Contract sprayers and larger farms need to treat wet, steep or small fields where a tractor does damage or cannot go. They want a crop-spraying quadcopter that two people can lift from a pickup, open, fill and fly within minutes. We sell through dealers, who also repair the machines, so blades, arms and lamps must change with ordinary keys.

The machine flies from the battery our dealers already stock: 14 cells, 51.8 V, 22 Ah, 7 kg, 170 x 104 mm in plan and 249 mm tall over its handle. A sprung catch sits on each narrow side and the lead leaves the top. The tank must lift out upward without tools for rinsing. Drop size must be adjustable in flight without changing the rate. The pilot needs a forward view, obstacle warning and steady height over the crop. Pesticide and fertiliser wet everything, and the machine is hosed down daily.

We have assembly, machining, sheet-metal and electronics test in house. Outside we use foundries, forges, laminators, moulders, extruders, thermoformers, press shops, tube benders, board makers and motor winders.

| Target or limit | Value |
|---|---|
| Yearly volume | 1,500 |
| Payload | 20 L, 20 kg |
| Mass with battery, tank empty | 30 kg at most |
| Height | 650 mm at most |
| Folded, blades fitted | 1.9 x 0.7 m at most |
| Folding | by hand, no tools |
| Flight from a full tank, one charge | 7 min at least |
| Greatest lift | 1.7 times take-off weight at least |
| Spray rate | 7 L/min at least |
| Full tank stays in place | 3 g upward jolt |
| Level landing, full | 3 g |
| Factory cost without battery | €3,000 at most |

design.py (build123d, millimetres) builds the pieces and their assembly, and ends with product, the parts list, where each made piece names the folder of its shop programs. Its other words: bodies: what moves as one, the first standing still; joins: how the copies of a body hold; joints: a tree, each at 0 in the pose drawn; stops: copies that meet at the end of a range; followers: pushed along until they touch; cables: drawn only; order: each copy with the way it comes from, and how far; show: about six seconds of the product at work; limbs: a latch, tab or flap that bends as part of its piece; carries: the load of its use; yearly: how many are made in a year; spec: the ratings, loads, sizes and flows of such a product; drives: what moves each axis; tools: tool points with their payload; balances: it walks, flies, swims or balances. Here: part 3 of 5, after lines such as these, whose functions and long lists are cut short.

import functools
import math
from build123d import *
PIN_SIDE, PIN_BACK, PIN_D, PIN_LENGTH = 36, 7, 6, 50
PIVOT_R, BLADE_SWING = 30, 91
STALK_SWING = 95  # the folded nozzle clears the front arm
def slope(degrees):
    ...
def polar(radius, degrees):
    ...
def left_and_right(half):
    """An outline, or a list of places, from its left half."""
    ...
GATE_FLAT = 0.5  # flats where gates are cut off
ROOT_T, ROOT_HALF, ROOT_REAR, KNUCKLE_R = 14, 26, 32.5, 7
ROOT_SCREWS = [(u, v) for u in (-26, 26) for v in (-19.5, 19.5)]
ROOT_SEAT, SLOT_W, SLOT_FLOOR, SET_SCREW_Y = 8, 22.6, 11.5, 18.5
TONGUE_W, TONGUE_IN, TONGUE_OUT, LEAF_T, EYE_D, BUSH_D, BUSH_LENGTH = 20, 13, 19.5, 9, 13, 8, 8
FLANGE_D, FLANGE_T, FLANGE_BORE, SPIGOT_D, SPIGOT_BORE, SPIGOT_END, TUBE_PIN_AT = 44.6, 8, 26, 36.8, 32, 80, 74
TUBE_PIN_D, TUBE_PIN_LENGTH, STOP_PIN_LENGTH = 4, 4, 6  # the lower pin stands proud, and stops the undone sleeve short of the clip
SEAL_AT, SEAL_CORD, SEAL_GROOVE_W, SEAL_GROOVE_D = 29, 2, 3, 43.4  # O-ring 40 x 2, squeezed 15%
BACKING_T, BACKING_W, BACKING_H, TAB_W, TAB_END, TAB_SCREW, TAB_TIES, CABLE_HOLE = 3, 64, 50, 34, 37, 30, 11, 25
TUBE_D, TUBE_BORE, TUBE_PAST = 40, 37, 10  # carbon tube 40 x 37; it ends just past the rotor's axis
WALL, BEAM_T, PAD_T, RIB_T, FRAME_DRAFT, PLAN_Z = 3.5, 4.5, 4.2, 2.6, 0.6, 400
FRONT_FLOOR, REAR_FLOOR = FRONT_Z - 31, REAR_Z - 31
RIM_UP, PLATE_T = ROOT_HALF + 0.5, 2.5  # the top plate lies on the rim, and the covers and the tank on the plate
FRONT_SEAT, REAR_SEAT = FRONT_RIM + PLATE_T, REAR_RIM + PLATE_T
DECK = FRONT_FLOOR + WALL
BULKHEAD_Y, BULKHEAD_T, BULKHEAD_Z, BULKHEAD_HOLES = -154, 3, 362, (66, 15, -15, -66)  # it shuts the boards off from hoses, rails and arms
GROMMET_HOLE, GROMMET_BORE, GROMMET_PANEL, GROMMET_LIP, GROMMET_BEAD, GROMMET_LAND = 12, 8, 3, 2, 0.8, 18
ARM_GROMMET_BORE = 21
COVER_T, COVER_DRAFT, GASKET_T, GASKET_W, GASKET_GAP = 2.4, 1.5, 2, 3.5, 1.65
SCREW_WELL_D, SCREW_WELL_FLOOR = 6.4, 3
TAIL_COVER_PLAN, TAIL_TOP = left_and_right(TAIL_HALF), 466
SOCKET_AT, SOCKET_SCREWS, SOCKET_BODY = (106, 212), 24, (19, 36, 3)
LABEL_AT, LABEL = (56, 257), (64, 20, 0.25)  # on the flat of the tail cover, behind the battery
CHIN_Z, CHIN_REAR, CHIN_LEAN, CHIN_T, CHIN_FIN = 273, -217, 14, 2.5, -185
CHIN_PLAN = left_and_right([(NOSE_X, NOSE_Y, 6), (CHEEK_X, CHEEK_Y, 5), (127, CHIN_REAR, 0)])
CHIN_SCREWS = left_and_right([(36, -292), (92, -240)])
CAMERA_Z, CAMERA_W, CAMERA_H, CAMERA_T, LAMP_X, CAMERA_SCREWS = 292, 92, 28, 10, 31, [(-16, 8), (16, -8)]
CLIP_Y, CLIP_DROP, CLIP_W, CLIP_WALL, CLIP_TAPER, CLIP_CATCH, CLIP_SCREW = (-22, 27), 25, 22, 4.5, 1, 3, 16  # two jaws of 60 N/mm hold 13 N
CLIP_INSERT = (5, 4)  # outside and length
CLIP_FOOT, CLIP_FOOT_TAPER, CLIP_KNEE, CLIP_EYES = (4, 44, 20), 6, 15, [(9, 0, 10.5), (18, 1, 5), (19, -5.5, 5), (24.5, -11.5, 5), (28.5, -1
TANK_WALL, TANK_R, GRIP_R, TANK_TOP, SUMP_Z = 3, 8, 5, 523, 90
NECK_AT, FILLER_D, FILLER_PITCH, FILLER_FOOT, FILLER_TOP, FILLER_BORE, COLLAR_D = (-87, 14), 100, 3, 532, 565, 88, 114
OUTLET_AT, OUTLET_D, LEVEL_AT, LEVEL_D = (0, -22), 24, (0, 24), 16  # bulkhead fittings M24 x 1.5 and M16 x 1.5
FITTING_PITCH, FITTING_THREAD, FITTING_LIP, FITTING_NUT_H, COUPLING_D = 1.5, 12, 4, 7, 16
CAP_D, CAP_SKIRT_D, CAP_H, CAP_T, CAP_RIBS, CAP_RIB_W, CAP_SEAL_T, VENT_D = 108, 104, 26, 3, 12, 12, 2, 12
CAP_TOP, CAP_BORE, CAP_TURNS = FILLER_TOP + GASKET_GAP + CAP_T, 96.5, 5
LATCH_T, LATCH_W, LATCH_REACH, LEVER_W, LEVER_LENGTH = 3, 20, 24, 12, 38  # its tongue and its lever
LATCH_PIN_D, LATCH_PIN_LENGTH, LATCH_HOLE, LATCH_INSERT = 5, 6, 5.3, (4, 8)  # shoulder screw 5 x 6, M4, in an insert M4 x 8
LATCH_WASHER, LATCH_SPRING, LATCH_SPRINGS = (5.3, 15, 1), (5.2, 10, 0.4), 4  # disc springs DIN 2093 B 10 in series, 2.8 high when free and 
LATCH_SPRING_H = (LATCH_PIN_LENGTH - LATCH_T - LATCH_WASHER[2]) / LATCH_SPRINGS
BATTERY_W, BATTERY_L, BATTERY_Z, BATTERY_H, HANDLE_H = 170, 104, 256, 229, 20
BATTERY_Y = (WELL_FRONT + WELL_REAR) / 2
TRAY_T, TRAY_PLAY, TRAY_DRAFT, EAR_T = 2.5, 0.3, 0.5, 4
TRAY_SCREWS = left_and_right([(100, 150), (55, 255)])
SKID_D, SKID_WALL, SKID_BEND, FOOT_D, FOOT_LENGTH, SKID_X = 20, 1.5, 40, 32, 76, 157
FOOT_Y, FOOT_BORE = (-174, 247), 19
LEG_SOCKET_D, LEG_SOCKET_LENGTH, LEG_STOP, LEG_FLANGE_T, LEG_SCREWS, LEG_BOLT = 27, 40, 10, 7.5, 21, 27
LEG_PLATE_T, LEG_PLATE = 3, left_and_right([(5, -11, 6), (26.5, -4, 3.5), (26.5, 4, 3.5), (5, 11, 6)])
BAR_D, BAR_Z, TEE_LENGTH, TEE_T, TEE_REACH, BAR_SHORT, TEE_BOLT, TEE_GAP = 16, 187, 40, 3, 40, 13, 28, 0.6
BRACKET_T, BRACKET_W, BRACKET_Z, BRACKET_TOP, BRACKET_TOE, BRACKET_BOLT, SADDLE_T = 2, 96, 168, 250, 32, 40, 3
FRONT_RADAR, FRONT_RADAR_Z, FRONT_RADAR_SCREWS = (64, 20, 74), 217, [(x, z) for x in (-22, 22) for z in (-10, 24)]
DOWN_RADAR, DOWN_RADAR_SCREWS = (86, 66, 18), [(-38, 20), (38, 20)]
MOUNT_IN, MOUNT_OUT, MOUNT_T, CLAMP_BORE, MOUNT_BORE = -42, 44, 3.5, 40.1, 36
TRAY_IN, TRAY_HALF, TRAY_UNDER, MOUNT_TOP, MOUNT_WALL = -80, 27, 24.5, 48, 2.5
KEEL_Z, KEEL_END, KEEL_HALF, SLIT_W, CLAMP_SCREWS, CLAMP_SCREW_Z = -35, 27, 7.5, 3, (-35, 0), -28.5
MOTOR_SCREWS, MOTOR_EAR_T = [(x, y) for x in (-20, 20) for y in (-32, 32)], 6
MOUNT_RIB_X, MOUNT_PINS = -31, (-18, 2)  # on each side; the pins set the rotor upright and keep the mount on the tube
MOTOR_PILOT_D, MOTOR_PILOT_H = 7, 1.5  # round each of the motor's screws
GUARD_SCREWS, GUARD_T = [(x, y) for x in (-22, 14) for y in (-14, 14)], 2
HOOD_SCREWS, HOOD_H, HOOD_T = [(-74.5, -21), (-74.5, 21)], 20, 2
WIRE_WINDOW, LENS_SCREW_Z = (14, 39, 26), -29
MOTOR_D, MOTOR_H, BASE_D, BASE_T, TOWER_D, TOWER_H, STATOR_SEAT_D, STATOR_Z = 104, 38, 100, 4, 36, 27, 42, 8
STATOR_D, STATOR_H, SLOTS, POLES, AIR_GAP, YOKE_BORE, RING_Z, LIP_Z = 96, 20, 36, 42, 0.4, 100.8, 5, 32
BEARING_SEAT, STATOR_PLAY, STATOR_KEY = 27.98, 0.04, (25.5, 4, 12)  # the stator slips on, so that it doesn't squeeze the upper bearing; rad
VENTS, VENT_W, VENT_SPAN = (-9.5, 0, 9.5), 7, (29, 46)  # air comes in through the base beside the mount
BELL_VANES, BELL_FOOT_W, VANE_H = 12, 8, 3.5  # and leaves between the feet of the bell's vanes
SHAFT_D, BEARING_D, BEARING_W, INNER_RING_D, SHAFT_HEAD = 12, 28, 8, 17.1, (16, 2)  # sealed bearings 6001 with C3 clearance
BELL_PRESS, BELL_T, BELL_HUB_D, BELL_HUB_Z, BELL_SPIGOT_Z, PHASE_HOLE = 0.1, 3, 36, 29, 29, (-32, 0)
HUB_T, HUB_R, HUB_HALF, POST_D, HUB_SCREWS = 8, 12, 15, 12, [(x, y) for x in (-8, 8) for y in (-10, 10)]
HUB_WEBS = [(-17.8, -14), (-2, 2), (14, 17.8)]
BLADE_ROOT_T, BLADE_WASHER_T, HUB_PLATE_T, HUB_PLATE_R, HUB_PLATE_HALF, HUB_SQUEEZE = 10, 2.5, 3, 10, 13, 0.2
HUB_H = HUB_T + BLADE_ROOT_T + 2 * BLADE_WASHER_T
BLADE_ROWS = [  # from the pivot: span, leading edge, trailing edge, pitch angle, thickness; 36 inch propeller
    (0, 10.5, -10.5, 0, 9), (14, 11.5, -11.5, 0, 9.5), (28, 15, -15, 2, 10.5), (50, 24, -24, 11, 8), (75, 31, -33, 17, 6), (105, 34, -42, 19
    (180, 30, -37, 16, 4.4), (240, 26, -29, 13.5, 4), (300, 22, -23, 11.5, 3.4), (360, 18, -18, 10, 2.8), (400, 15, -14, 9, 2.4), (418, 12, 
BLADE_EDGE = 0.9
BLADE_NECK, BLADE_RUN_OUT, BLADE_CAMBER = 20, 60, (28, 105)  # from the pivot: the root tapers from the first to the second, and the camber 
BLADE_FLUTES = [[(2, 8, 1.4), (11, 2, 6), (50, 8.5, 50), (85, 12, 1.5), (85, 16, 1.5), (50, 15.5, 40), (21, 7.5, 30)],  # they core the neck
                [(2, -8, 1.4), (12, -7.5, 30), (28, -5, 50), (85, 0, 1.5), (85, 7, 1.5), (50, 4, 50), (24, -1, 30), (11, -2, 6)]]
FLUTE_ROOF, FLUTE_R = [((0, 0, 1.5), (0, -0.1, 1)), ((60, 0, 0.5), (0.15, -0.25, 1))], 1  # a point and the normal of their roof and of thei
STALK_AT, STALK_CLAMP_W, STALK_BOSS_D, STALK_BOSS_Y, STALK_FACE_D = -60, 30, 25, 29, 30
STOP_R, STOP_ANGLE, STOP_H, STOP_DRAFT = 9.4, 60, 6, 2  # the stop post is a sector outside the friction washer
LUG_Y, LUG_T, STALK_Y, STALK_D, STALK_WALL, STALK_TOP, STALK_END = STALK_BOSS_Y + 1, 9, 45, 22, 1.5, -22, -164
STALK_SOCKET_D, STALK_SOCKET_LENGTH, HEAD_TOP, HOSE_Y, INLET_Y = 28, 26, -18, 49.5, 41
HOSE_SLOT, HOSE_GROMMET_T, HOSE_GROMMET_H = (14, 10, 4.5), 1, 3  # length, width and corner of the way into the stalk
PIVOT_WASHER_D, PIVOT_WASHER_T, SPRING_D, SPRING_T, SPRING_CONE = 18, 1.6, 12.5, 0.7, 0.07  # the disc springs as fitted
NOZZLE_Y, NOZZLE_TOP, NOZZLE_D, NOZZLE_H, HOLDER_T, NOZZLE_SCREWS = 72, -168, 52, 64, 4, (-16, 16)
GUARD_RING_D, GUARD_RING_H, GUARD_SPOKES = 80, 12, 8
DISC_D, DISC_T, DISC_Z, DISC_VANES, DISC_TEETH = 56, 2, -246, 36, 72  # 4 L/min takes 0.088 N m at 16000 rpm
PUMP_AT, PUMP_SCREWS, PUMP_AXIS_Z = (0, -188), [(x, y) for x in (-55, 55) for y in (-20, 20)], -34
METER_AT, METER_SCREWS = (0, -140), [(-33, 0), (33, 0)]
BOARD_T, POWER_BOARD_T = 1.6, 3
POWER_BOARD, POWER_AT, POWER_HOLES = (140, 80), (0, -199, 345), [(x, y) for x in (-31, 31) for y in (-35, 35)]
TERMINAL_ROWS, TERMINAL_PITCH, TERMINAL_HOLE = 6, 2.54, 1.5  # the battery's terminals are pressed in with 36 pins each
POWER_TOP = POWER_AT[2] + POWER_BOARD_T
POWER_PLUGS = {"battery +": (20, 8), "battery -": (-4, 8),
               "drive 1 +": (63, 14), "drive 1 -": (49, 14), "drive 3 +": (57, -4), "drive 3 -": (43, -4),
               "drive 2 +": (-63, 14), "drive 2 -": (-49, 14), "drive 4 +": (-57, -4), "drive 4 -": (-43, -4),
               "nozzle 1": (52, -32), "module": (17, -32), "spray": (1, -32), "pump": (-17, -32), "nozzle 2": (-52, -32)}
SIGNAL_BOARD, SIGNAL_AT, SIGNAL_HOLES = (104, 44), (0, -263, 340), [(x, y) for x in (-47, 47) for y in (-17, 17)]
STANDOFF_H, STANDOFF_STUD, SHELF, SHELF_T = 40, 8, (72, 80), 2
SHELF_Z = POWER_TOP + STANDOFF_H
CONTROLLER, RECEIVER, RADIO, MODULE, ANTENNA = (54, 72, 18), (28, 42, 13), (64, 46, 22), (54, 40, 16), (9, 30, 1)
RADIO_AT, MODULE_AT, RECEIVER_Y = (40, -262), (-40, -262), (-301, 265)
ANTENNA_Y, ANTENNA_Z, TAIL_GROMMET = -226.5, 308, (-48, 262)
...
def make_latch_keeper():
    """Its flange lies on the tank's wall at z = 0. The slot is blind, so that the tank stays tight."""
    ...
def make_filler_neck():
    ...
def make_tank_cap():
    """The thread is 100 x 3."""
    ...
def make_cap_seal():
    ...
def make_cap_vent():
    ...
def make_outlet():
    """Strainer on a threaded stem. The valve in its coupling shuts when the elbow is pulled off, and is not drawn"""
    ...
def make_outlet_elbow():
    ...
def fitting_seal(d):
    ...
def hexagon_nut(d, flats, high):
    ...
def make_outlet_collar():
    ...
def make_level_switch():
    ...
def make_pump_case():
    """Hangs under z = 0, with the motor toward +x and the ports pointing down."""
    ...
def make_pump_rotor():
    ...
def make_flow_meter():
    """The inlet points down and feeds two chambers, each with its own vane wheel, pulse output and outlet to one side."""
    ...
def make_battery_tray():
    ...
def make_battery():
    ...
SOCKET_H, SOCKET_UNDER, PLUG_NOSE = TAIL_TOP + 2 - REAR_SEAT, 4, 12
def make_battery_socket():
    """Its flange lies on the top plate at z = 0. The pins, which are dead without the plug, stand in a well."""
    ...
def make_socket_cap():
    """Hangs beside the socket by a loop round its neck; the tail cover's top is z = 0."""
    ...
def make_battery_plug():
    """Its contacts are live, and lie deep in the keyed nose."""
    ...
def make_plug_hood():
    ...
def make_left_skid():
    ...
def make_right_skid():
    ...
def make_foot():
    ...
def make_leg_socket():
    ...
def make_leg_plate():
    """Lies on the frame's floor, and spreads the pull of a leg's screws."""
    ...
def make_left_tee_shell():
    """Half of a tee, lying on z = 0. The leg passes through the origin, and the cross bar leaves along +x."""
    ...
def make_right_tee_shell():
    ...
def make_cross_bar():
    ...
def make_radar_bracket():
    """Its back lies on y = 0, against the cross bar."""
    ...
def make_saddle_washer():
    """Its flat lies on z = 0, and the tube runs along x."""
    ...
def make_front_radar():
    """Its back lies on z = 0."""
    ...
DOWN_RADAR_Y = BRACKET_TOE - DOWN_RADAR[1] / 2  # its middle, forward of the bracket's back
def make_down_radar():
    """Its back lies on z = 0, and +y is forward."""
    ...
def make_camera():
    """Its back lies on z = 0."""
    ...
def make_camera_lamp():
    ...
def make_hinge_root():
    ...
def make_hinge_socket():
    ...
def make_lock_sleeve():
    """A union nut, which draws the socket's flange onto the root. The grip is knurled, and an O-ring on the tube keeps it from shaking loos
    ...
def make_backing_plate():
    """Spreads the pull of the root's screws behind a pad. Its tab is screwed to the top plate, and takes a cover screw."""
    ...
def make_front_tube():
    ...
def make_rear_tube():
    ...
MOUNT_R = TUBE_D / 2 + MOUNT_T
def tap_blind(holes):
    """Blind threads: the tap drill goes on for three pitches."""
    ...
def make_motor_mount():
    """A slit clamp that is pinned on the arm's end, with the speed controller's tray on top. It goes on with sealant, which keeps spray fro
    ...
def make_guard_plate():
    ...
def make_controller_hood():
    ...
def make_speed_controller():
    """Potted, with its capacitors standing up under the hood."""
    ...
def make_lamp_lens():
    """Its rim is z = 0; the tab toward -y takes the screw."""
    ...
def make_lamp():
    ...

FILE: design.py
TOWER_R = (TOWER_D - STATOR_PLAY) / 2
BASE_OUTSIDE = [(BASE_D / 2, 0), (BASE_D / 2 - 0.15, BASE_T), (STATOR_SEAT_D / 2, BASE_T), (STATOR_SEAT_D / 2, STATOR_Z), (TOWER_R, STATOR_Z), (TOWER_R, TOWER_H - 0.5), (TOWER_R - 0.5, TOWER_H)]
BASE_HOLES = [*[((x, y, -MOTOR_PILOT_H - 0.5), UP, 4, BASE_T + MOTOR_PILOT_H + 1, "tap") for x, y in MOTOR_SCREWS], ((*PHASE_HOLE, -0.5), UP, 10, BASE_T + 1),
              ((STATOR_KEY[0], 0, -0.5), UP, STATOR_KEY[1], BASE_T + 1, "ream")]
TOWER_BORE, BASE_GATE = 24, ((BASE_D / 2 - GATE_FLAT, 0, 0), (1, 0, 0))


def base_casting(profile):
    """Pilots and air inlets on a body that is given as an (r, z) profile."""
    with BuildPart() as base:
        add(turned(profile))
        add([peg((x, y, 0), DOWN, MOTOR_PILOT_D, MOTOR_PILOT_H, 3) for x, y in MOTOR_SCREWS])
        with PolarLocations(0, 2):
            add([drafted(oblong(x - VENT_W / 2, x + VENT_W / 2, *VENT_SPAN, 2), 0, BASE_T, BASE_T, 3) for x in VENTS], mode=Mode.SUBTRACT)
        gate_flat(*BASE_GATE)
    return base.part


def make_motor_base():
    seat, land = BEARING_SEAT / 2, TOWER_BORE / 2
    with BuildPart() as base:
        add(base_casting([*BASE_OUTSIDE, (seat + 0.4, TOWER_H), (seat, TOWER_H - 0.4), (seat, TOWER_H - BEARING_W), (land, TOWER_H - BEARING_W), (land, BEARING_W), (seat, BEARING_W), (seat, 0.4), (seat + 0.4, 0)]))
        drill(BASE_HOLES)
    return base.part


def make_stator():
    with BuildPart() as stator:
        with BuildSketch():
            Circle(33)
            with PolarLocations(39.5, SLOTS):
                Rectangle(16, 3)
            with PolarLocations(STATOR_D / 2 - 0.85, SLOTS):
                Rectangle(1.5, 6.2)
            Circle(TOWER_D / 2, mode=Mode.SUBTRACT)
            with Locations((STATOR_KEY[0], 0)):
                Circle(STATOR_KEY[1] / 2 + 0.05, mode=Mode.SUBTRACT)
            with PolarLocations(25.5, 6, 30):
                Circle(4.5, mode=Mode.SUBTRACT)
        extrude(amount=STATOR_H)
    return stator.part


def make_winding():
    """One coil on each tooth, joined by the ring of their leads."""
    with BuildPart() as winding:
        with PolarLocations(39.7, SLOTS):
            with Locations((0, 0, STATOR_H / 2)):
                Box(12, 5.6, STATOR_H + 5)
                Box(12, 3, STATOR_H, mode=Mode.SUBTRACT)
        add(turned([(31, -2.4), (35, -2.4), (35, -0.5), (31, -0.5)]))
    return winding.part


def make_magnet_ring():
    inner = STATOR_D / 2 + AIR_GAP
    with BuildPart() as ring:
        add(turned([(YOKE_BORE / 2, RING_Z), (MOTOR_D / 2 - 0.5, RING_Z), (MOTOR_D / 2, RING_Z + 0.5), (MOTOR_D / 2, LIP_Z - 0.6), (MOTOR_D / 2 - 0.6, LIP_Z), (YOKE_BORE / 2, LIP_Z)]))
        with BuildSketch(Plane.XY.offset(STATOR_Z)), PolarLocations(inner + 1.1, POLES):
            Rectangle(2.2, 5.6)
        extrude(amount=STATOR_H)
    return ring.part

BELL_HOLES = [((y, x, MOTOR_H + 0.5), DOWN, 4, MOTOR_H - BELL_HUB_Z + 1, "tap") for x, y in HUB_SCREWS]
BELL_COLLAR_D, BELL_SPIGOT_BORE = 16, 96


def bell_profile(stock=0.0):
    """With stock on the bore, the collar's face and the spigot, which are turned."""
    r, under, bore, spigot = MOTOR_D / 2, MOTOR_H - BELL_T, SHAFT_D / 2 - stock, (YOKE_BORE + BELL_PRESS) / 2 + stock
    return [(bore - stock * 0.8, TOWER_H - stock), (BELL_COLLAR_D / 2, TOWER_H - stock), (BELL_COLLAR_D / 2 + 0.3, BELL_HUB_Z), (BELL_HUB_D / 2, BELL_HUB_Z), (BELL_HUB_D / 2 + 10, under),
            (BELL_SPIGOT_BORE / 2 - 0.4, under), (BELL_SPIGOT_BORE / 2, BELL_SPIGOT_Z), (YOKE_BORE / 2 - 0.5, BELL_SPIGOT_Z), (spigot, BELL_SPIGOT_Z + 0.5), (spigot + stock / 3, LIP_Z - stock),
            (r - 0.2, LIP_Z - stock), (r, under), (r - 0.1, MOTOR_H - 1), (r - 1, MOTOR_H), (SHAFT_D / 2 + 0.5, MOTOR_H), (bore, MOTOR_H - 0.5 - stock)]


def bell_casting(stock):
    """The lid stands on the feet of its fan vanes, and the air leaves between them."""
    under, half, foot = MOTOR_H - BELL_T, 180 / BELL_VANES, BELL_FOOT_W / 2
    window = [(r, s * (r * slope(half) - foot), 0) for r, s in ((MOTOR_D / 2 - 8, -1), (MOTOR_D / 2 + 2, -1), (MOTOR_D / 2 + 2, 1), (MOTOR_D / 2 - 8, 1))]
    with BuildPart() as bell:
        with BuildSketch(Plane.XZ):
            Polygon(*bell_profile(stock), align=None)
        revolve(axis=Axis.Z)
        with PolarLocations(0, BELL_VANES, half):
            add(drafted(window, BELL_SPIGOT_Z - 1, under, under, -2), mode=Mode.SUBTRACT)
        with PolarLocations(0, BELL_VANES):
            add(rib((BELL_HUB_D / 2 + 2, 0), (BELL_SPIGOT_BORE / 2 + 0.5, 0), under + 1, under - VANE_H, 2.4, 3))
    return bell.part


def make_motor_bell():
    with BuildPart() as bell:
        add(bell_casting(0))
        drill(BELL_HOLES)
    return bell.part


SHAFT_END, SHAFT_PRESS, SHAFT_THREAD = 0.3, 0.03, 14  # it stops short of the lower bearing's face, so that the washer clamps the rings
SHAFT_OUTSIDE = [(SHAFT_D / 2 - 0.5, SHAFT_END), (SHAFT_D / 2, SHAFT_END + 0.5), (SHAFT_D / 2, TOWER_H + 0.2), ((SHAFT_D + SHAFT_PRESS) / 2, TOWER_H + 0.7), ((SHAFT_D + SHAFT_PRESS) / 2, MOTOR_H),
                 (SHAFT_HEAD[0] / 2, MOTOR_H), (SHAFT_HEAD[0] / 2, MOTOR_H + SHAFT_HEAD[1])]


def make_motor_shaft():
    with BuildPart() as shaft:
        with BuildSketch(Plane.XZ):
            Polygon((0, SHAFT_END), *SHAFT_OUTSIDE, (0, MOTOR_H + SHAFT_HEAD[1]), align=None)
        revolve(axis=Axis.Z)
        tap_blind([((0, 0, SHAFT_END), UP, 5, SHAFT_THREAD, "blind")])
    return shaft.part


def make_outer_ring():
    with BuildPart() as outer:
        add(ring(INNER_RING_D + 0.1, BEARING_D, BEARING_W))
        with Locations((0, 0, 0), (0, 0, BEARING_W)):
            Cylinder(11.5, 0.6, mode=Mode.SUBTRACT)
    return outer.part


HUB_PLAN = [(-PIVOT_R - HUB_R, -HUB_R, HUB_R - 0.1), (-20, -HUB_R, 6), (-15, -HUB_HALF, 4), (15, -HUB_HALF, 4), (20, -HUB_R, 6), (PIVOT_R + HUB_R, -HUB_R, HUB_R - 0.1)]
HUB_PLAN = HUB_PLAN + [(-x, -y, r) for x, y, r in HUB_PLAN]


def make_blade_hub():
    """The two posts carry the blades, and the outer webs stop them."""
    top = HUB_H - HUB_SQUEEZE
    with BuildPart() as hub:
        with BuildSketch():
            for x0, x1 in HUB_WEBS:
                with Locations(((x0 + x1) / 2, 0)):
                    Rectangle(x1 - x0, 2 * HUB_HALF)
            add(plan(HUB_PLAN), mode=Mode.INTERSECT)
            with Locations((-PIVOT_R, 0), (PIVOT_R, 0)):
                Circle(POST_D / 2)
        extrude(amount=top)
        extrude(plan(HUB_PLAN), HUB_T, dir=UP)
        drill([((x, y, 0), UP, 4.5, HUB_T) for x, y in HUB_SCREWS] + [((x, 0, 0), UP, 5, top) for x in (-PIVOT_R, PIVOT_R)] + [((0, 0, 0), UP, SHAFT_HEAD[0] + 0.1, SHAFT_HEAD[1] + 0.5)])
    return hub.part


HUB_PLATE_PLAN = left_and_right([(8, -HUB_PLATE_HALF, 20), (20, -HUB_PLATE_R, 10), (PIVOT_R + HUB_PLATE_R, -HUB_PLATE_R, HUB_PLATE_R - 0.5),
                                 (PIVOT_R + HUB_PLATE_R, HUB_PLATE_R, HUB_PLATE_R - 0.5), (20, HUB_PLATE_R, 10), (8, HUB_PLATE_HALF, 20)])
HUB_PLATE_HOLES = [(x, 0, d) for x, d in ((-PIVOT_R, 5.5), (-8, 5), (8, 5), (PIVOT_R, 5.5))]


def make_hub_plate():
    with BuildPart() as plate:
        extrude(plan(HUB_PLATE_PLAN), HUB_PLATE_T, dir=UP)
        drill([((x, y, 0), UP, d, HUB_PLATE_T) for x, y, d in HUB_PLATE_HOLES])
    return plate.part


def blade_section(x, lead, trail, pitch, thick):
    """A cambered section with blunt edges; at the root it is as deep below the chord as above."""
    up = 0.5 + 0.35 * min(max(x - BLADE_CAMBER[0], 0) / (BLADE_CAMBER[1] - BLADE_CAMBER[0]), 1)
    shape = [(0, 0), (0.06, 0.5), (0.18, 0.87), (0.35, 1), (0.6, 0.8), (0.82, 0.42), (1, 0)]
    sides = [[(x, y, y * slope(pitch) + s * (BLADE_EDGE / 2 + f * share * (thick - BLADE_EDGE))) for t, f in shape for y in [lead + (trail - lead) * t]] for s, share in ((1, up), (-1, 1 - up))]
    top, bottom = (Edge.make_spline(side, parameters=[t for t, _ in shape]) for side in sides)
    return Wire([top, Edge.make_line(sides[0][-1], sides[1][-1]), bottom, Edge.make_line(sides[1][0], sides[0][0])])


BLADE_ROOT = [(-HUB_R, -HUB_R, HUB_R - 0.5), (13, -HUB_R, 0), (BLADE_RUN_OUT, -2, 0), (BLADE_RUN_OUT, 2, 0), (13, HUB_R, 0), (-HUB_R, HUB_R, HUB_R - 0.5)]
BLADE_GATE = ((GATE_FLAT + 0.25 - HUB_R, 0, 0), (-1, 0, 0))


def make_blade_ccw():
    """The root's point tapers into the deep neck without a step."""
    half = BLADE_ROOT_T / 2
    with BuildPart() as flutes:
        for outline in BLADE_FLUTES:
            extrude(plan(outline, -half - 1), BLADE_ROOT_T + 2, taper=1)
        for at, normal in FLUTE_ROOF:
            split(bisect_by=Plane(at, z_dir=normal), keep=Keep.BOTTOM)
        fillet([edge for roof in flutes.faces() if roof.normal_at().Z > 0.5 for edge in roof.edges()], FLUTE_R)
    with BuildPart() as blade:
        add(drafted(BLADE_ROOT, 0, half, 0, -1, 0.25))
        split(bisect_by=Plane((BLADE_NECK, 0, half), z_dir=(half - BLADE_EDGE / 2, 0, BLADE_RUN_OUT - BLADE_NECK)), keep=Keep.BOTTOM)
        mirror(about=Plane.XY)
        add(Solid.make_loft([blade_section(*row) for row in BLADE_ROWS]))
        add(flutes.part, mode=Mode.SUBTRACT)
        gate_flat(*BLADE_GATE)
        Hole(POST_D / 2 + 0.1)
    return blade.part


def make_blade_cw():
    with BuildPart() as blade:
        add(make_blade_ccw())
        mirror(about=Plane.XZ, mode=Mode.REPLACE)
    return blade.part


# ================================================================ nozzle
STALK_CLAMP_HOLES = [((0, STALK_BOSS_Y + 0.5, 0), (0, -1, 0), 6, 11, "tap"), ((0, -MOUNT_R - 1, 0), (0, 1, 0), TUBE_PIN_D, MOUNT_T + 2),
                     ((0, -KEEL_HALF - 0.5, CLAMP_SCREW_Z), (0, 1, 0), 4.5, KEEL_HALF), ((0, SLIT_W / 2 - 0.5, CLAMP_SCREW_Z), (0, 1, 0), 4, KEEL_HALF, "tap")]
STALK_CLAMP_GATE = ((0, 0, MOUNT_R + 0.25 - GATE_FLAT), UP)
HOLDER_GATE = ((0, NOZZLE_Y + NOZZLE_D / 2 - GATE_FLAT, NOZZLE_TOP), (0, 1, 0))
PIVOT_FACE = Plane.XZ.offset(-STALK_BOSS_Y)


def boss_pockets():
    return [peg((x, STALK_BOSS_Y, z), (0, -1, 0), 4, 7, 2.5) for x, z in (polar(7.2, angle) for angle in (55, 125, 235, 305))]


def stop_sector(inner, outer, start, end, high):
    """Stands on the clamp's face, between two angles from +x toward +z."""
    with BuildSketch(PIVOT_FACE) as sector:
        Circle(outer)
        Circle(inner, mode=Mode.SUBTRACT)
        Polygon((0, 0), *[polar(4 * outer, angle) for angle in (start, (start + end) / 2, end)], align=None, mode=Mode.INTERSECT)
    return Solid.extrude_taper(sector.sketch.face(), (0, high, 0), STOP_DRAFT)


def stalk_clamp_casting(bore):
    half = STALK_CLAMP_W / 2
    with BuildPart() as clamp:
        add([peg((0, 0, 0), (side, 0, 0), 2 * MOUNT_R + 0.5, half, 1) for side in (1, -1)])
        add([peg((0, 12, 0), (0, 1, 0), STALK_BOSS_D, STALK_BOSS_Y - 12), peg((0, STALK_BOSS_Y, 0), (0, -1, 0), STALK_FACE_D, 3), peg((0, STALK_BOSS_Y - 3, 0), (0, -1, 0), STALK_FACE_D, 3, 45)])
        add(stop_sector(STOP_R, STALK_FACE_D / 2, 90 - STOP_ANGLE / 2, 90 + STOP_ANGLE / 2, STOP_H))
        with BuildSketch(Plane.YZ):
            with Locations((0, KEEL_Z)):
                Rectangle(2 * KEEL_HALF + 0.2, 14, align=(Align.CENTER, Align.MIN))
        extrude(amount=7, both=True, taper=1)
        add([*bore, *boss_pockets()], mode=Mode.SUBTRACT)
        with BuildSketch(Plane.YZ), Locations((0, KEEL_Z - 1)):
            Rectangle(SLIT_W, 20, align=(Align.CENTER, Align.MIN))
        extrude(amount=STALK_CLAMP_W, both=True, taper=-2, mode=Mode.SUBTRACT)
        for side in (1, -1):
            gate_flat(STALK_CLAMP_GATE[0], (side * slope(1), 0, 1))
    return clamp.part


def make_stalk_clamp():
    with BuildPart() as clamp:
        add(stalk_clamp_casting([peg((-STALK_CLAMP_W, 0, 0), (1, 0, 0), CLAMP_BORE, 2 * STALK_CLAMP_W)]))
        drill(STALK_CLAMP_HOLES)
    return clamp.part


HEAD_END, LUG_FACE = STALK_TOP - STALK_SOCKET_LENGTH, LUG_Y + LUG_T
HEAD_SLOPE = 0.06  # the draft of the head's top
HEAD_CUT = Plane((0, STALK_Y, HEAD_TOP), z_dir=(0, HEAD_SLOPE, 1))
HEAD_GATE = ((STALK_FACE_D / 2 - GATE_FLAT, LUG_FACE, 0), (1, 0, 0))


def hose_slot(y=0.0):
    length, width, corner = HOSE_SLOT
    return oblong(-length / 2, length / 2, y - width / 2, y + width / 2, corner)


def head_bore():
    """The stalk's seat, and the way in for hose and lead."""
    return [peg((0, STALK_Y, STALK_TOP), DOWN, STALK_D + 0.1, STALK_SOCKET_LENGTH, -0.8), drafted(hose_slot(HOSE_Y), STALK_TOP - 0.5, HEAD_TOP + 1, HEAD_TOP + 1, -3)]


def make_left_stalk_head():
    """The lug turns on the clamp's face. The ends of its cut-out meet the stop post."""
    half, lug_face = STALK_SOCKET_D / 2 - 1.5, Plane.XZ.offset(-LUG_FACE)
    with BuildPart() as cheeks:
        with BuildSketch(lug_face), Locations((-half + 2.2, HEAD_TOP + 2.5), (half - 2.2, HEAD_TOP + 2.5)):
            Rectangle(3.6, 12)
        extrude(amount=-10, taper=2)
        split(bisect_by=Plane((0, LUG_FACE + 2, HEAD_TOP + 8.5), z_dir=(0, 1, 1)), keep=Keep.BOTTOM)
    with BuildPart() as head:
        add(peg((0, STALK_Y, HEAD_END), UP, STALK_SOCKET_D, HEAD_TOP - HEAD_END + 3))
        split(bisect_by=HEAD_CUT, keep=Keep.BOTTOM)
        with BuildSketch(lug_face):
            Circle(STALK_FACE_D / 2)
            with Locations((0, STALK_TOP - 6)):
                Rectangle(2 * half, -STALK_TOP + 6, align=(Align.CENTER, Align.MIN))
        extrude(amount=LUG_T, taper=STOP_DRAFT)
        add(cheeks.part)
        add([stop_sector(STOP_R - 0.4, STALK_FACE_D, 90 - STOP_ANGLE / 2, 90 + STALK_SWING + STOP_ANGLE / 2, LUG_T + 2), peg((0, LUG_FACE, 0), (0, -1, 0), 6.3, LUG_T, -2), *head_bore()], mode=Mode.SUBTRACT)
        gate_flat(*HEAD_GATE)
    return head.part


def make_right_stalk_head():
    with BuildPart() as head:
        add(make_left_stalk_head())
        mirror(about=Plane.YZ, mode=Mode.REPLACE)
    return head.part


def make_hose_grommet():
    """Its lip lies on z = 0. The rubber swells into the slot's taper."""
    with BuildPart() as bush:
        extrude(plan(hose_slot(), 0, -0.3), HOSE_GROMMET_H, dir=DOWN)
        extrude(plan(hose_slot(), 0, -1.2), HOSE_GROMMET_T, dir=UP)
        extrude(plan(hose_slot(), -HOSE_GROMMET_H, HOSE_GROMMET_T - 0.1), HOSE_GROMMET_H + HOSE_GROMMET_T, dir=UP, mode=Mode.SUBTRACT)
    return bush.part


def make_stalk():
    return ring(STALK_D - 2 * STALK_WALL, STALK_D, STALK_TOP - STALK_END)


def make_nozzle_holder():
    top = STALK_END + STALK_SOCKET_LENGTH
    with BuildPart() as holder:
        add([peg((0, NOZZLE_Y, NOZZLE_TOP), UP, NOZZLE_D, HOLDER_T, 8), peg((0, STALK_Y, NOZZLE_TOP), UP, STALK_SOCKET_D + 1.5, top - NOZZLE_TOP, 1)])
        with BuildPart() as web:
            add(rib((0, STALK_Y), (0, NOZZLE_Y + 14), NOZZLE_TOP, top, 4.4, 1))
            split(bisect_by=Plane((0, STALK_Y + 10, top - 1), z_dir=(0, 0.55, 0.83)), keep=Keep.BOTTOM)
        add(rib((0, STALK_Y), (0, NOZZLE_Y), NOZZLE_TOP, NOZZLE_TOP + HOLDER_T - 0.5, 26, 5))
        add([peg((0, STALK_Y, STALK_END), UP, STALK_D + 0.1, 30, -0.5), peg((0, STALK_Y, NOZZLE_TOP), UP, STALK_D - 2 * STALK_WALL, 8, -1)], mode=Mode.SUBTRACT)
        gate_flat(*HOLDER_GATE)
        drill([((x, NOZZLE_Y, NOZZLE_TOP), UP, 3.4, HOLDER_T) for x in NOZZLE_SCREWS])
    return holder.part


NOZZLE_INLET, NOZZLE_OUTLET = (0, INLET_Y - NOZZLE_Y, 20 - NOZZLE_H), -12
DISC_SEAT = DISC_Z + 3 - NOZZLE_TOP  # the shaft's end, below the nozzle's top


def make_nozzle_case():
    """Its top is z = 0. The liquid enters under the stalk, passes the motor and leaves over the disc. A spoked ring guards the disc from above."""
    r, guard = NOZZLE_D / 2, GUARD_RING_D / 2
    with BuildPart() as case:
        add(turned([(0, 0), (r, 0), (r, 10 - NOZZLE_H), (r + 3, 8 - NOZZLE_H), (r + 3, -NOZZLE_H), (3.05, -NOZZLE_H), (3.05, -48), (14, -48), (14, -14), (0, -14)]))
        with Locations((0, NOZZLE_INLET[1] / 2 - 8, -NOZZLE_H)):
            Box(12, -NOZZLE_INLET[1] - 16, 12, align=ON)
        add(peg(NOZZLE_INLET, DOWN, 14.6, 20))
        with Locations((0, 0, -NOZZLE_H - GUARD_RING_H / 2)):
            add(ring(GUARD_RING_D - 5, GUARD_RING_D, GUARD_RING_H))
        with Locations((0, 0, -NOZZLE_H)), PolarLocations((r + guard) / 2, GUARD_SPOKES, 180 / GUARD_SPOKES):
            Box(guard - r - 2, 3, 4, align=ON)
        add([peg(NOZZLE_INLET, DOWN, 8, 8), peg(NOZZLE_INLET, DOWN, 5, 14), peg((0, NOZZLE_INLET[1] - 3, 6 - NOZZLE_H), (0, 1, 0), 6, 26), peg((0, NOZZLE_OUTLET, 6 - NOZZLE_H), DOWN, 5, 6)], mode=Mode.SUBTRACT)
        drill([((x, 0, 0), DOWN, 3, 8) for x in NOZZLE_SCREWS])
    return case.part


def make_nozzle_rotor():
    with BuildPart() as rotor:
        add(turned([(0, DISC_SEAT), (3, DISC_SEAT), (3, -47.9), (13.5, -47.9), (13.5, -14.1), (0, -14.1)]))
        with Locations((2.5, 0, DISC_SEAT)):
            Box(2, 8, 9, align=(Align.MIN, Align.CENTER, Align.MIN), mode=Mode.SUBTRACT)
        drill([((0, 0, DISC_SEAT), UP, 3, 8)])
    return rotor.part


def make_spray_disc():
    """The channels between its vanes share the liquid out, and the teeth on its edge draw it into fine threads that break into drops."""
    r = DISC_D / 2
    with BuildPart() as disc:
        with BuildSketch():
            Polygon(*[polar(r - k % 2, 180 * k / DISC_TEETH) for k in range(2 * DISC_TEETH)], align=None)
            Circle(1.7, mode=Mode.SUBTRACT)
        extrude(amount=DISC_T)
        add(turned([(1.7, DISC_T), (6, DISC_T), (5.6, 11), (1.7, 11)]))
        with PolarLocations(0, DISC_VANES):
            add(rib((16, 0), (r - 1.5, 0), DISC_T - 0.5, DISC_T + 2.5, 1.4, 3))
        with BuildSketch(Plane.XY.offset(3)):
            Circle(3.05)
            with Locations((2.55, 0)):
                Rectangle(2, 8, align=(Align.MIN, Align.CENTER), mode=Mode.SUBTRACT)
        extrude(amount=8, taper=-0.7, mode=Mode.SUBTRACT)
    return disc.part


# ================================================================ boards and avionics
def board(size, holes, thick=BOARD_T, d=3.2):
    with BuildPart() as plate:
        with BuildSketch():
            RectangleRounded(*size, 3)
            with Locations(*holes):
                Circle(d / 2, mode=Mode.SUBTRACT)
        extrude(amount=thick)
    return plate.part


def make_power_board():
    with BuildPart() as plate:
        add(board(POWER_BOARD, POWER_HOLES, POWER_BOARD_T))
        with Locations(POWER_PLUGS["battery +"], POWER_PLUGS["battery -"]), GridLocations(TERMINAL_PITCH, TERMINAL_PITCH, TERMINAL_ROWS, TERMINAL_ROWS):
            Hole(TERMINAL_HOLE / 2)
    return plate.part


def make_signal_board():
    return board(SIGNAL_BOARD, SIGNAL_HOLES)


def make_avionics_shelf():
    return board(SHELF, POWER_HOLES, SHELF_T, 3.4)


def module(size):
    """A sealed module on a pad of foam tape, with a row of sockets in its -y face."""
    with BuildPart() as box:
        add(casing(size))
        with Locations((0, -size[1] / 2, size[2] / 2)), GridLocations(12, 0, int(size[0] // 13), 1):
            Box(9, 6, 5, mode=Mode.SUBTRACT)
    return box.part


def make_standoff():
    with BuildPart() as standoff:
        Cylinder(3.25, STANDOFF_H, align=ON)
        chamfer(standoff.edges().filter_by(GeomType.CIRCLE), 0.44)
        with BuildSketch():
            RegularPolygon(2.75, 6, major_radius=False, rotation=30)
        extrude(amount=STANDOFF_H, mode=Mode.INTERSECT)
        add(turned([(0, 0), (1.175, 0), (1.175, -0.75), (1.5, -0.75), (1.5, 0.3 - STANDOFF_STUD), (1.2, -STANDOFF_STUD), (0, -STANDOFF_STUD)]))
        drill([((0, 0, STANDOFF_H), DOWN, 3, 6)])
    return standoff.part


# ================================================================ standard parts
@functools.cache
def screw(standard, d, length):
    """ISO4762 cap, ISO7380 button or TAPPING pan head; the head bears on z = 0."""
    across, high = {"ISO4762": {3: (5.5, 3), 4: (7, 4), 5: (8.5, 5)}, "ISO7380": {3: (5.7, 1.65), 4: (7.6, 2.2), 5: (9.5, 2.75), 6: (10.5, 3.3)}, "TAPPING": {2.9: (5.5, 2.4), 4.2: (8, 3.5)}}[standard][d]
    r, tip = across / 2, 0.8 * d if standard == "TAPPING" else 0.12 * d
    head = [(r, 0.9 * high), (r - 0.1 * high, high)] if standard == "ISO4762" else [(r, 0.15 * high), (0.9 * r, 0.42 * high), (0.68 * r, 0.78 * high), (0.42 * r, high)]
    with BuildPart() as piece:
        add(turned([(0, -length), (d / 2 - min(tip, 0.4 * d), -length), (d / 2, tip - length), (d / 2, 0), (r, 0), *head, (0, high)]))
        with BuildSketch(Plane.XY.offset(high)):
            RegularPolygon(d * (0.4 if standard == "ISO4762" else 0.3), 6, major_radius=False)
        extrude(amount=-0.55 * high, mode=Mode.SUBTRACT)
    return piece.part


@functools.cache
def lock_nut(d):
    """ISO10511."""
    flats, body, high = {3: (5.5, 2.4, 4), 4: (7, 3.2, 5), 5: (8, 4.7, 6.2)}[d]
    with BuildPart() as nut:
        with BuildSketch():
            RegularPolygon(flats / 2, 6, major_radius=False)
        extrude(amount=body)
        Cylinder(0.46 * flats, high, align=ON)
        Hole(d / 2)
    return nut.part


def make_plate_screw():
    """ISO 7050 ST2.9 x 13; the head's top is z = 0."""
    with BuildPart() as piece:
        add(turned([(0, -13), (0.4, -13), (1.45, -10.7), (1.45, -1.4), (2.75, -0.1), (2.75, 0), (0, 0)]))
        with PolarLocations(0, 2, 0, 180):
            Box(3, 0.7, 1, align=UNDER, mode=Mode.SUBTRACT)
    return piece.part


def make_hinge_bush():
    return turned([(PIN_D / 2 + 0.02, 1), (6, 1), (6, 0), (BUSH_D / 2, 0), (BUSH_D / 2, 1 - BUSH_LENGTH), (PIN_D / 2 + 0.02, 1 - BUSH_LENGTH)])


def dowel(d, length):
    return turned([(0, 0), (d / 2 - 0.3, 0), (d / 2, 0.6), (d / 2, length - 0.6), (d / 2 - 0.3, length), (0, length)])


def make_set_screw():
    """ISO4026 M4x4."""
    with BuildPart() as grub:
        add(turned([(0, 0), (1.6, 0), (2, -0.4), (2, -3.25), (1.25, -4), (0, -4)]))
        with BuildSketch():
            RegularPolygon(1, 6, major_radius=False)
        extrude(amount=-1.5, mode=Mode.SUBTRACT)
    return grub.part


def make_sleeve_seal():
    with BuildPart() as seal:
        Torus((TUBE_D + SEAL_CORD) / 2, SEAL_CORD / 2)
    return seal.part


def make_disc_spring():
    return turned([(SPRING_D / 2, 0), (SPRING_D / 2, SPRING_T), (3.1, SPRING_T + SPRING_CONE), (3.1, SPRING_CONE)])


def make_latch_spring():
    """As fitted, about its middle plane."""
    (bore, outside, thick), half = LATCH_SPRING, LATCH_SPRING_H / 2
    return turned([(outside / 2, half - thick), (outside / 2, half), (bore / 2, thick - half), (bore / 2, -half)])


def make_latch_screw():
    """Its shoulder seats on z = 0."""
    (d, length), pin, top = LATCH_INSERT, LATCH_PIN_D / 2, LATCH_PIN_LENGTH + 4
    with BuildPart() as piece:
        add(turned([(0, -length), (d / 2 - 0.4, -length), (d / 2, 0.4 - length), (d / 2, -2), (1.5, -2), (1.5, 0), (pin, 0), (pin, LATCH_PIN_LENGTH), (4.5, LATCH_PIN_LENGTH), (4.5, top - 0.4), (4.1, top), (0, top)]))
        with BuildSketch(Plane.XY.offset(top)):
            RegularPolygon(1.25, 6, major_radius=False)
        extrude(amount=-2, mode=Mode.SUBTRACT)
    return piece.part


def grommet(hole, bore, panel):
    """The panel reaches down from z = 0, and the bead snaps out behind it."""
    r, lip, bead = hole / 2, GROMMET_LIP, GROMMET_BEAD
    return turned([(bore / 2, lip - 0.5), (bore / 2 + 0.5, lip), (r + 1, lip), (r + lip, 0.5), (r + lip, 0), (r, 0), (r, -panel), (r + bead, -panel), (r - bead, -panel - lip), (bore / 2, -panel - lip)])


def heat_insert(d, length):
    return turned([(d / 2, 0), (d / 2 + 0.5, 0), (d / 2 + 0.5, -length), (d / 2, -length)])


# ================================================================ places of the other pieces
HOME = Location()
BATTERY = Pos(0, BATTERY_Y, BATTERY_Z)
SOCKET = Pos(*SOCKET_AT, REAR_SEAT)
OUTLET, LEVEL = Pos(*OUTLET_AT, SUMP_Z), Pos(*LEVEL_AT, SUMP_Z)
PUMP, METER = Pos(*PUMP_AT, FRONT_FLOOR), Pos(*METER_AT, FRONT_FLOOR)
BRACKET = Pos(0, BRACKET_Y, 0)
FRONT_RADAR_AT = Pos(0, BRACKET_Y - BRACKET_T, FRONT_RADAR_Z) * Rot(90, 0, 0)
DOWN_RADAR_AT = Pos(0, BRACKET_Y - DOWN_RADAR_Y, BRACKET_Z) * Rot(180, 0, 0)
NOZZLES = [stalk * Pos(0, NOZZLE_Y, NOZZLE_TOP) for stalk in STALKS]
TRAY_FLOOR = TRAY_UNDER + MOUNT_WALL
SHELF_TOP = SHELF_Z + SHELF_T
CLIP_SEAT = CLIP_FOOT[0] - (CLIP_SCREW - 3.5) * slope(1)
HOSE_ENTRY = Pos(0, HOSE_Y, HEAD_TOP - (HOSE_Y - STALK_Y) * HEAD_SLOPE) * Rot(-math.degrees(math.atan(HEAD_SLOPE)), 0, 0)
SPRING_SEAT = LUG_FACE + PIVOT_WASHER_T
FLIP = Rot(180, 0, 0)
PIN_SEAT = TUBE_BORE / 2 + 0.1  # the spring pins in the mounts stop short of the tube's bore
RECEIVERS = [Pos(0, RECEIVER_Y[0], DECK) * Rot(0, 0, 90), Pos(0, RECEIVER_Y[1], REAR_SEAT) * Rot(0, 0, -90)]


def on_cheek(side):
    """Inside the nose cover's side wall, with z toward the middle and y upward."""
    (x0, y0, _), (x1, y1, _) = CHIN_PLAN[1:3]
    inward = Vector(side * (y0 - y1), x1 - x0).normalized()
    normal = inward + Vector(0, 0, slope(COVER_DRAFT))
    outside = Vector(side * (x0 + (x1 - x0) * (ANTENNA_Y - y0) / (y1 - y0)), ANTENNA_Y, ANTENNA_Z) + inward * (CHIN_INSET + (FRONT_FLOOR - ANTENNA_Z) * slope(COVER_DRAFT))
    return Plane(outside + normal.normalized() * CHIN_T, x_dir=Vector(UP).cross(inward), z_dir=normal).location


ANTENNAS = [on_cheek(1), on_cheek(-1)]

if __name__ == "__main__":
    frame, canopy, tail_cover, nose_cover, tank = make_frame(), make_canopy(), make_tail_cover(), make_nose_cover(), make_tank()
    clip, leg_socket, foot, camera_lamp = make_arm_clip(), make_leg_socket(), make_foot(), make_camera_lamp()
    left_shell, right_shell = make_left_tee_shell(), make_right_tee_shell()
    root, hinge_socket, sleeve, backing, bush = make_hinge_root(), make_hinge_socket(), make_lock_sleeve(), make_backing_plate(), make_hinge_bush()
    front_tube, rear_tube, mount, guard, hood = make_front_tube(), make_rear_tube(), make_motor_mount(), make_guard_plate(), make_controller_hood()
    speed_controller, lens, lamp, base, stator, winding = make_speed_controller(), make_lamp_lens(), make_lamp(), make_motor_base(), make_stator(), make_winding()
    magnets, bell, shaft, hub, hub_plate = make_magnet_ring(), make_motor_bell(), make_motor_shaft(), make_blade_hub(), make_hub_plate()
    blade_cw, blade_ccw, outer_ring, inner_ring = make_blade_cw(), make_blade_ccw(), make_outer_ring(), ring(SHAFT_D, INNER_RING_D, BEARING_W)
    spacer, thrust_washer, blade_washer = ring(SHAFT_D + 0.2, 16, TOWER_H - 2 * BEARING_W), ring(5.3, 15, 1), ring(13, 24, BLADE_WASHER_T)
    stalk_clamp, stalk, holder, disc_spring = make_stalk_clamp(), make_stalk(), make_nozzle_holder(), make_disc_spring()
    nozzle_case, nozzle_rotor, disc, stalk_washer = make_nozzle_case(), make_nozzle_rotor(), make_spray_disc(), ring(6.4, PIVOT_WASHER_D, LUG_Y - STALK_BOSS_Y)
    hinge_pin, tube_pin, set_screw, sleeve_seal = dowel(PIN_D, PIN_LENGTH), ring(2.4, TUBE_PIN_D, TUBE_PIN_LENGTH), make_set_screw(), make_sleeve_seal()
    deck_grommet, arm_grommet = grommet(GROMMET_HOLE, GROMMET_BORE, GROMMET_PANEL), grommet(CABLE_HOLE, ARM_GROMMET_BORE, PAD_T + BACKING_T)
    saddle, spring_seat, hose_grommet = make_saddle_washer(), ring(6.4, PIVOT_WASHER_D, PIVOT_WASHER_T), make_hose_grommet()
    insert, clip_insert, standoff, receiver, antenna = heat_insert(3, 5), heat_insert(4, CLIP_INSERT[1]), make_standoff(), module(RECEIVER), casing(ANTENNA, 1, 0.2)
    plate_screw, leg_plate, weld_nut, bulkhead_grommet = make_plate_screw(), make_leg_plate(), hexagon_nut(5, 9, 4), grommet(CABLE_HOLE, ARM_GROMMET_BORE, BULKHEAD_WALL)
    stop_pin, stator_pin = ring(2.4, TUBE_PIN_D, STOP_PIN_LENGTH), dowel(*STATOR_KEY[1:])

    keeper, latch, latch_insert, latch_washer, latch_spring, latch_screw = make_latch_keeper(), make_tank_latch(), heat_insert(*LATCH_INSERT), ring(*LATCH_WASHER), make_latch_spring(), make_latch_screw()
    assembly = Compound(children=[
        HOME * frame,  # Frame-1
        HOME * make_top_plate(),  # Top plate-1
        *[place * Pos(0, 0, PLATE_T - 0.1) * plate_screw for place in PLATE_SCREWS],  # Plate screw
        *[Pos(at) * screw("ISO7380", 4, 8) for at in TIE_SCREWS],  # Tie screw
        Pos(*TAIL_GROMMET, REAR_SEAT) * grommet(GROMMET_HOLE, GROMMET_BORE, PLATE_T),  # Plate grommet-1
        *[facing((x, BULKHEAD_FACE, BULKHEAD_Z), (0, -1, 0)) * bulkhead_grommet for x in BULKHEAD_HOLES],  # Bulkhead grommet
        HOME * canopy,  # Canopy-1
        HOME * make_canopy_gasket(),  # Canopy gasket-1
        HOME * tail_cover,  # Tail cover-1
        Pos(0, 0, REAR_SEAT) * make_tail_gasket(),  # Tail gasket-1
        Pos(*LABEL_AT, TAIL_TOP) * make_fold_label(),  # Fold label-1
        HOME * nose_cover,  # Nose cover-1
        *[Pos(post) * insert for post in INSERT_POSTS],  # Insert
        *[Pos(x, y, z + SCREW_WELL_FLOOR) * screw("ISO4762", 3, 10) for x, y, z in CANOPY_SCREWS + TAIL_SCREWS],  # Cover screw
        *[Pos(x, y, FRONT_FLOOR - CHIN_T) * FLIP * screw("TAPPING", 2.9, 13) for x, y in CHIN_SCREWS],  # Nose cover screw
        *[Pos(at) * FLIP * deck_grommet for at in [*[(x, y, FRONT_FLOOR) for x, y in GROMMETS], (*CHIN_EXIT, CHIN_Z)]],  # Grommet
        CAMERA * make_camera(),  # Camera-1
        *[CAMERA * Pos(x, 0, CAMERA_T - 2) * camera_lamp for x in (-LAMP_X, LAMP_X)],  # Camera lamp
        *[CAMERA * Pos(x, y, CAMERA_T - 3) * screw("ISO4762", 3, 14) for x, y in CAMERA_SCREWS],  # Camera screw
        *[CAMERA * Pos(x, y, -CHIN_T) * FLIP * lock_nut(3) for x, y in CAMERA_SCREWS],  # Camera nut
        *[place * clip for place in CLIPS],  # Arm clip
        *[place * facing((CLIP_SEAT, y, 0), (1, 0, 0)) * screw("ISO4762", 4, 8) for place in CLIPS for y in (-CLIP_SCREW, CLIP_SCREW)],  # Clip screw
        *[place * facing((0, y, 0), (1, 0, 0)) * clip_insert for place in CLIPS for y in (-CLIP_SCREW, CLIP_SCREW)],  # Clip insert
        HOME * tank,  # Tank-1
        *[place * keeper for place in KEEPERS],  # Latch keeper
        *[seat * latch_insert for seat in LATCH_SEATS],  # Latch insert
        *[place * latch for place in LATCHES],  # Tank latch
        *[seat * Pos(0, 0, LATCH_T) * latch_washer for seat in LATCH_SEATS],  # Latch washer
        *[seat * Pos(0, 0, LATCH_T + LATCH_WASHER[2] + (k + 0.5) * LATCH_SPRING_H) * Rot(180 * k, 0, 0) * latch_spring for seat in LATCH_SEATS for k in range(LATCH_SPRINGS)],  # Latch spring
        *[seat * latch_screw for seat in LATCH_SEATS],  # Latch screw
        Pos(*NECK_AT, FILLER_FOOT) * make_filler_neck(),  # Filler neck-1
        Pos(*NECK_AT, CAP_TOP) * make_tank_cap(),  # Tank cap-1
        Pos(*NECK_AT, CAP_TOP - CAP_T - CAP_SEAL_T) * make_cap_seal(),  # Cap seal-1
        Pos(*NECK_AT, CAP_TOP) * make_cap_vent(),  # Cap vent-1
        OUTLET * make_outlet(),  # Outlet-1
        OUTLET * Pos(0, 0, TANK_WALL) * fitting_seal(OUTLET_D),  # Outlet seal-1
        OUTLET * FLIP * hexagon_nut(OUTLET_D, 32, FITTING_NUT_H),  # Outlet nut-1
        OUTLET * make_outlet_elbow(),  # Outlet elbow-1
        OUTLET * facing((0, -27, -26), (0, -1, 0)) * make_outlet_collar(),  # Outlet collar-1
        LEVEL * make_level_switch(),  # Level switch-1
        LEVEL * Pos(0, 0, TANK_WALL) * fitting_seal(LEVEL_D),  # Level seal-1
        LEVEL * FLIP * hexagon_nut(LEVEL_D, 22, FITTING_NUT_H),  # Level nut-1
        PUMP * make_pump_case(),  # Pump-1
        PUMP * facing((0, 0, PUMP_AXIS_Z), (1, 0, 0)) * make_pump_rotor(),  # Pump rotor-1
        *[PUMP * Pos(x, y, -3) * FLIP * screw("TAPPING", 4.2, 13) for x, y in PUMP_SCREWS],  # Pump screw
        METER * make_flow_meter(),  # Flow meter-1
        *[METER * Pos(x, y, -3) * FLIP * screw("TAPPING", 2.9, 13) for x, y in METER_SCREWS],  # Meter screw
        HOME * make_battery_tray(),  # Battery tray-1
        *[Pos(x, y, REAR_FLOOR - EAR_T) * FLIP * screw("TAPPING", 4.2, 13) for x, y in TRAY_SCREWS],  # Tray screw
        BATTERY * make_battery(),  # Battery-1
        SOCKET * make_battery_socket(),  # Battery socket-1
        *[SOCKET * Pos(0, y, 2) * screw("TAPPING", 2.9, 9.5) for y in (-SOCKET_SCREWS, SOCKET_SCREWS)],  # Socket screw
        Pos(*SOCKET_AT, TAIL_TOP) * make_socket_cap(),  # Socket cap-1
        SOCKET * Pos(0, 0, SOCKET_H) * make_battery_plug(),  # Battery plug-1
        SOCKET * Pos(0, 0, SOCKET_H + 16) * make_plug_hood(),  # Plug hood-1
        HOME * make_left_skid(),  # Left skid-1
        HOME * make_right_skid(),  # Right skid-1
        *[facing((x, y, FOOT_D / 2), (0, 1, 0)) * foot for x in (SKID_X, -SKID_X) for y in FOOT_Y],  # Foot
        *[leg * LEG_AXIS * leg_socket for leg in LEGS],  # Leg socket
        *[leg * Pos(0, 0, WALL) * leg_plate for leg in LEGS],  # Leg plate
        *[leg * Pos(x, 0, WALL + LEG_PLATE_T) * screw("ISO7380", 5, 14) for leg in LEGS for x in (-LEG_SCREWS, LEG_SCREWS)],  # Leg screw
        *[leg * LEG_AXIS * facing((0, -s * LEG_SEAT, -LEG_BOLT), (0, -s, 0)) * screw("ISO7380", 4, 35) for leg, s in zip(LEGS, LEG_OUT)],  # Leg bolt
        *[leg * LEG_AXIS * facing((0, s * LEG_SEAT, -LEG_BOLT), (0, s, 0)) * lock_nut(4) for leg, s in zip(LEGS, LEG_OUT)],  # Leg nut
        *[place * left_shell for place in TEES],  # Left tee shell
        *[place * FLIP * right_shell for place in TEES],  # Right tee shell
        *[place * Pos(0, 0, d / 2 + TEE_T + 1) * screw("ISO7380", 4, 35) for place, d in TEE_BOLTS[::2]],  # Tee bolt
        *[place * Pos(0, 0, d / 2 + TEE_T + 1) * screw("ISO7380", 4, 30) for place, d in TEE_BOLTS[1::2]],  # Bar bolt
        *[place * FLIP * Pos(0, 0, d / 2 + TEE_T + 1) * lock_nut(4) for place, d in TEE_BOLTS],  # Tee nut
        Pos(0, BAR_ENDS[0].Y, BAR_Z) * make_cross_bar(),  # Cross bar-1
        BRACKET * make_radar_bracket(),  # Radar bracket-1
        *[BRACKET * facing((x, -BRACKET_T, BAR_Z), (0, -1, 0)) * screw("ISO7380", 4, 30) for x in (-BRACKET_BOLT, BRACKET_BOLT)],  # Bracket bolt
        *[Pos(x, BAR_ENDS[0].Y, BAR_Z) * Rot(turn, 0, 0) * Pos(0, 0, -BAR_D / 2 - SADDLE_T) * saddle for turn in (-90, 90) for x in (-BRACKET_BOLT, BRACKET_BOLT)],  # Saddle washer
        *[BRACKET * facing((x, BAR_D + 2 * SADDLE_T, BAR_Z), (0, 1, 0)) * lock_nut(4) for x in (-BRACKET_BOLT, BRACKET_BOLT)],  # Bracket nut
        FRONT_RADAR_AT * make_front_radar(),  # Obstacle radar-1
        DOWN_RADAR_AT * make_down_radar(),  # Terrain radar-1
        *[FRONT_RADAR_AT * Pos(x, y, -BRACKET_T) * FLIP * screw("ISO7380", 3, 8) for x, y in FRONT_RADAR_SCREWS],  # Radar screw
        *[BRACKET * Pos(x, -y, BRACKET_Z + BRACKET_T) * screw("ISO7380", 3, 8) for x, y in DOWN_RADAR_SCREWS],  # Radar screw
        Pos(POWER_AT) * make_power_board(),  # Power board-1
        Pos(SIGNAL_AT) * make_signal_board(),  # Signal board-1
        *[Pos(x, y, z + BOARD_T) * screw("TAPPING", 2.9, 9.5) for x, y, z in SIGNAL_POSTS],  # Board screw
        *[Pos(x, y, POWER_TOP) * standoff for x, y in spots(POWER_AT, POWER_HOLES)],  # Standoff
        Pos(*POWER_AT[:2], SHELF_Z) * make_avionics_shelf(),  # Avionics shelf-1
        *[Pos(x, y, SHELF_TOP) * screw("ISO7380", 3, 6) for x, y in spots(POWER_AT, POWER_HOLES)],  # Shelf screw
        Pos(*POWER_AT[:2], SHELF_TOP) * module(CONTROLLER),  # Flight controller-1
        *[place * receiver for place in RECEIVERS],  # Satellite receiver
        *[place * antenna for place in ANTENNAS],  # Antenna
        Pos(*RADIO_AT, FRONT_FLOOR) * FLIP * module(RADIO),  # Radio-1
        Pos(*MODULE_AT, FRONT_FLOOR) * FLIP * module(MODULE),  # Power module-1
        *[hinge * root for hinge in HINGES],  # Hinge root
        *[place * backing for place in BACKINGS],  # Backing plate
        *[hinge * Pos(u, v, -ROOT_SEAT) * screw("ISO4762", 5, 20) for hinge in HINGES for u, v in ROOT_SCREWS],  # Root screw
        *[place * Pos(u, v, BACKING_Z - BACKING_T) * FLIP * Rot(0, 0, 30) * weld_nut for place in BACKINGS for u, v in ROOT_SCREWS],  # Root nut
        *[hinge * Pos(0, 0, -ROOT_T) * arm_grommet for hinge in HINGES],  # Arm grommet
        *[arm * Pos(-PIN_BACK, side * PIN_SIDE, -PIN_LENGTH / 2) * hinge_pin for arm, side in zip(ARMS, PIN_SIDES)],  # Hinge pin
        *[hinge * Pos(PIN_SIDE, SET_SCREW_Y, 0) * set_screw for hinge in HINGES],  # Pin screw
        *[hinge * hinge_socket for hinge in HINGES],  # Hinge socket
        *[hinge * facing((PIN_SIDE, s * TONGUE_W / 2, -PIN_BACK), (0, s, 0)) * bush for hinge in HINGES for s in (1, -1)],  # Hinge bush
        *[hinge * sleeve for hinge in HINGES],  # Lock sleeve
        *[hinge * Pos(0, 0, SEAL_AT) * sleeve_seal for hinge in HINGES],  # Sleeve seal
        *[hinge * front_tube for hinge in HINGES[:2]],  # Front tube
        *[hinge * rear_tube for hinge in HINGES[2:]],  # Rear tube
        *[arm * facing((TUBE_PIN_AT, 0, TUBE_D / 2 - 0.2), DOWN) * tube_pin for arm in ARMS],  # Tube pin
        *[arm * Pos(TUBE_PIN_AT, 0, -SPIGOT_BORE / 2 - STOP_PIN_LENGTH) * stop_pin for arm in ARMS],  # Stop pin
        *[place * mount for place in MOUNTS],  # Motor mount
        *[place * facing((x, side * PIN_SEAT, 0), (0, side, 0)) * tube_pin for place in MOUNTS for side in (1, -1) for x in MOUNT_PINS],  # Mount pin
        *[place * facing((x, -KEEL_HALF, CLAMP_SCREW_Z), (0, -1, 0)) * screw("ISO4762", 4, 16) for place in MOUNTS for x in CLAMP_SCREWS],  # Clamp screw
        *[place * Pos(0, 0, KEEL_Z - GUARD_T) * guard for place in MOUNTS],  # Guard plate
        *[place * Pos(x, y, KEEL_Z - GUARD_T) * FLIP * screw("ISO7380", 3, 8) for place in MOUNTS for x, y in GUARD_SCREWS],  # Guard screw
        *[place * Pos(0, 0, TRAY_FLOOR) * speed_controller for place in MOUNTS],  # Speed controller
        *[motor * hood for motor in MOTORS],  # Controller hood
        *[motor * Pos(x, y, SCREW_WELL_FLOOR) * screw("ISO4762", 3, 10) for motor in MOTORS for x, y in HOOD_SCREWS],  # Hood screw
        *[place * Pos(MOUNT_OUT, 0, 0) * AXIAL * lamp for place in MOUNTS],  # Lamp
        *[place * Pos(MOUNT_OUT, 0, 0) * AXIAL * lens for place in MOUNTS],  # Lamp lens
        *[place * facing((MOUNT_OUT + 3, 0, LENS_SCREW_Z), (1, 0, 0)) * screw("ISO7380", 3, 10) for place in MOUNTS],  # Lens screw
        *[motor * base for motor in MOTORS],  # Motor base
        *[motor * Pos(x, y, -MOTOR_EAR_T) * FLIP * screw("ISO4762", 4, 10) for motor in MOTORS for x, y in MOTOR_SCREWS],  # Motor screw
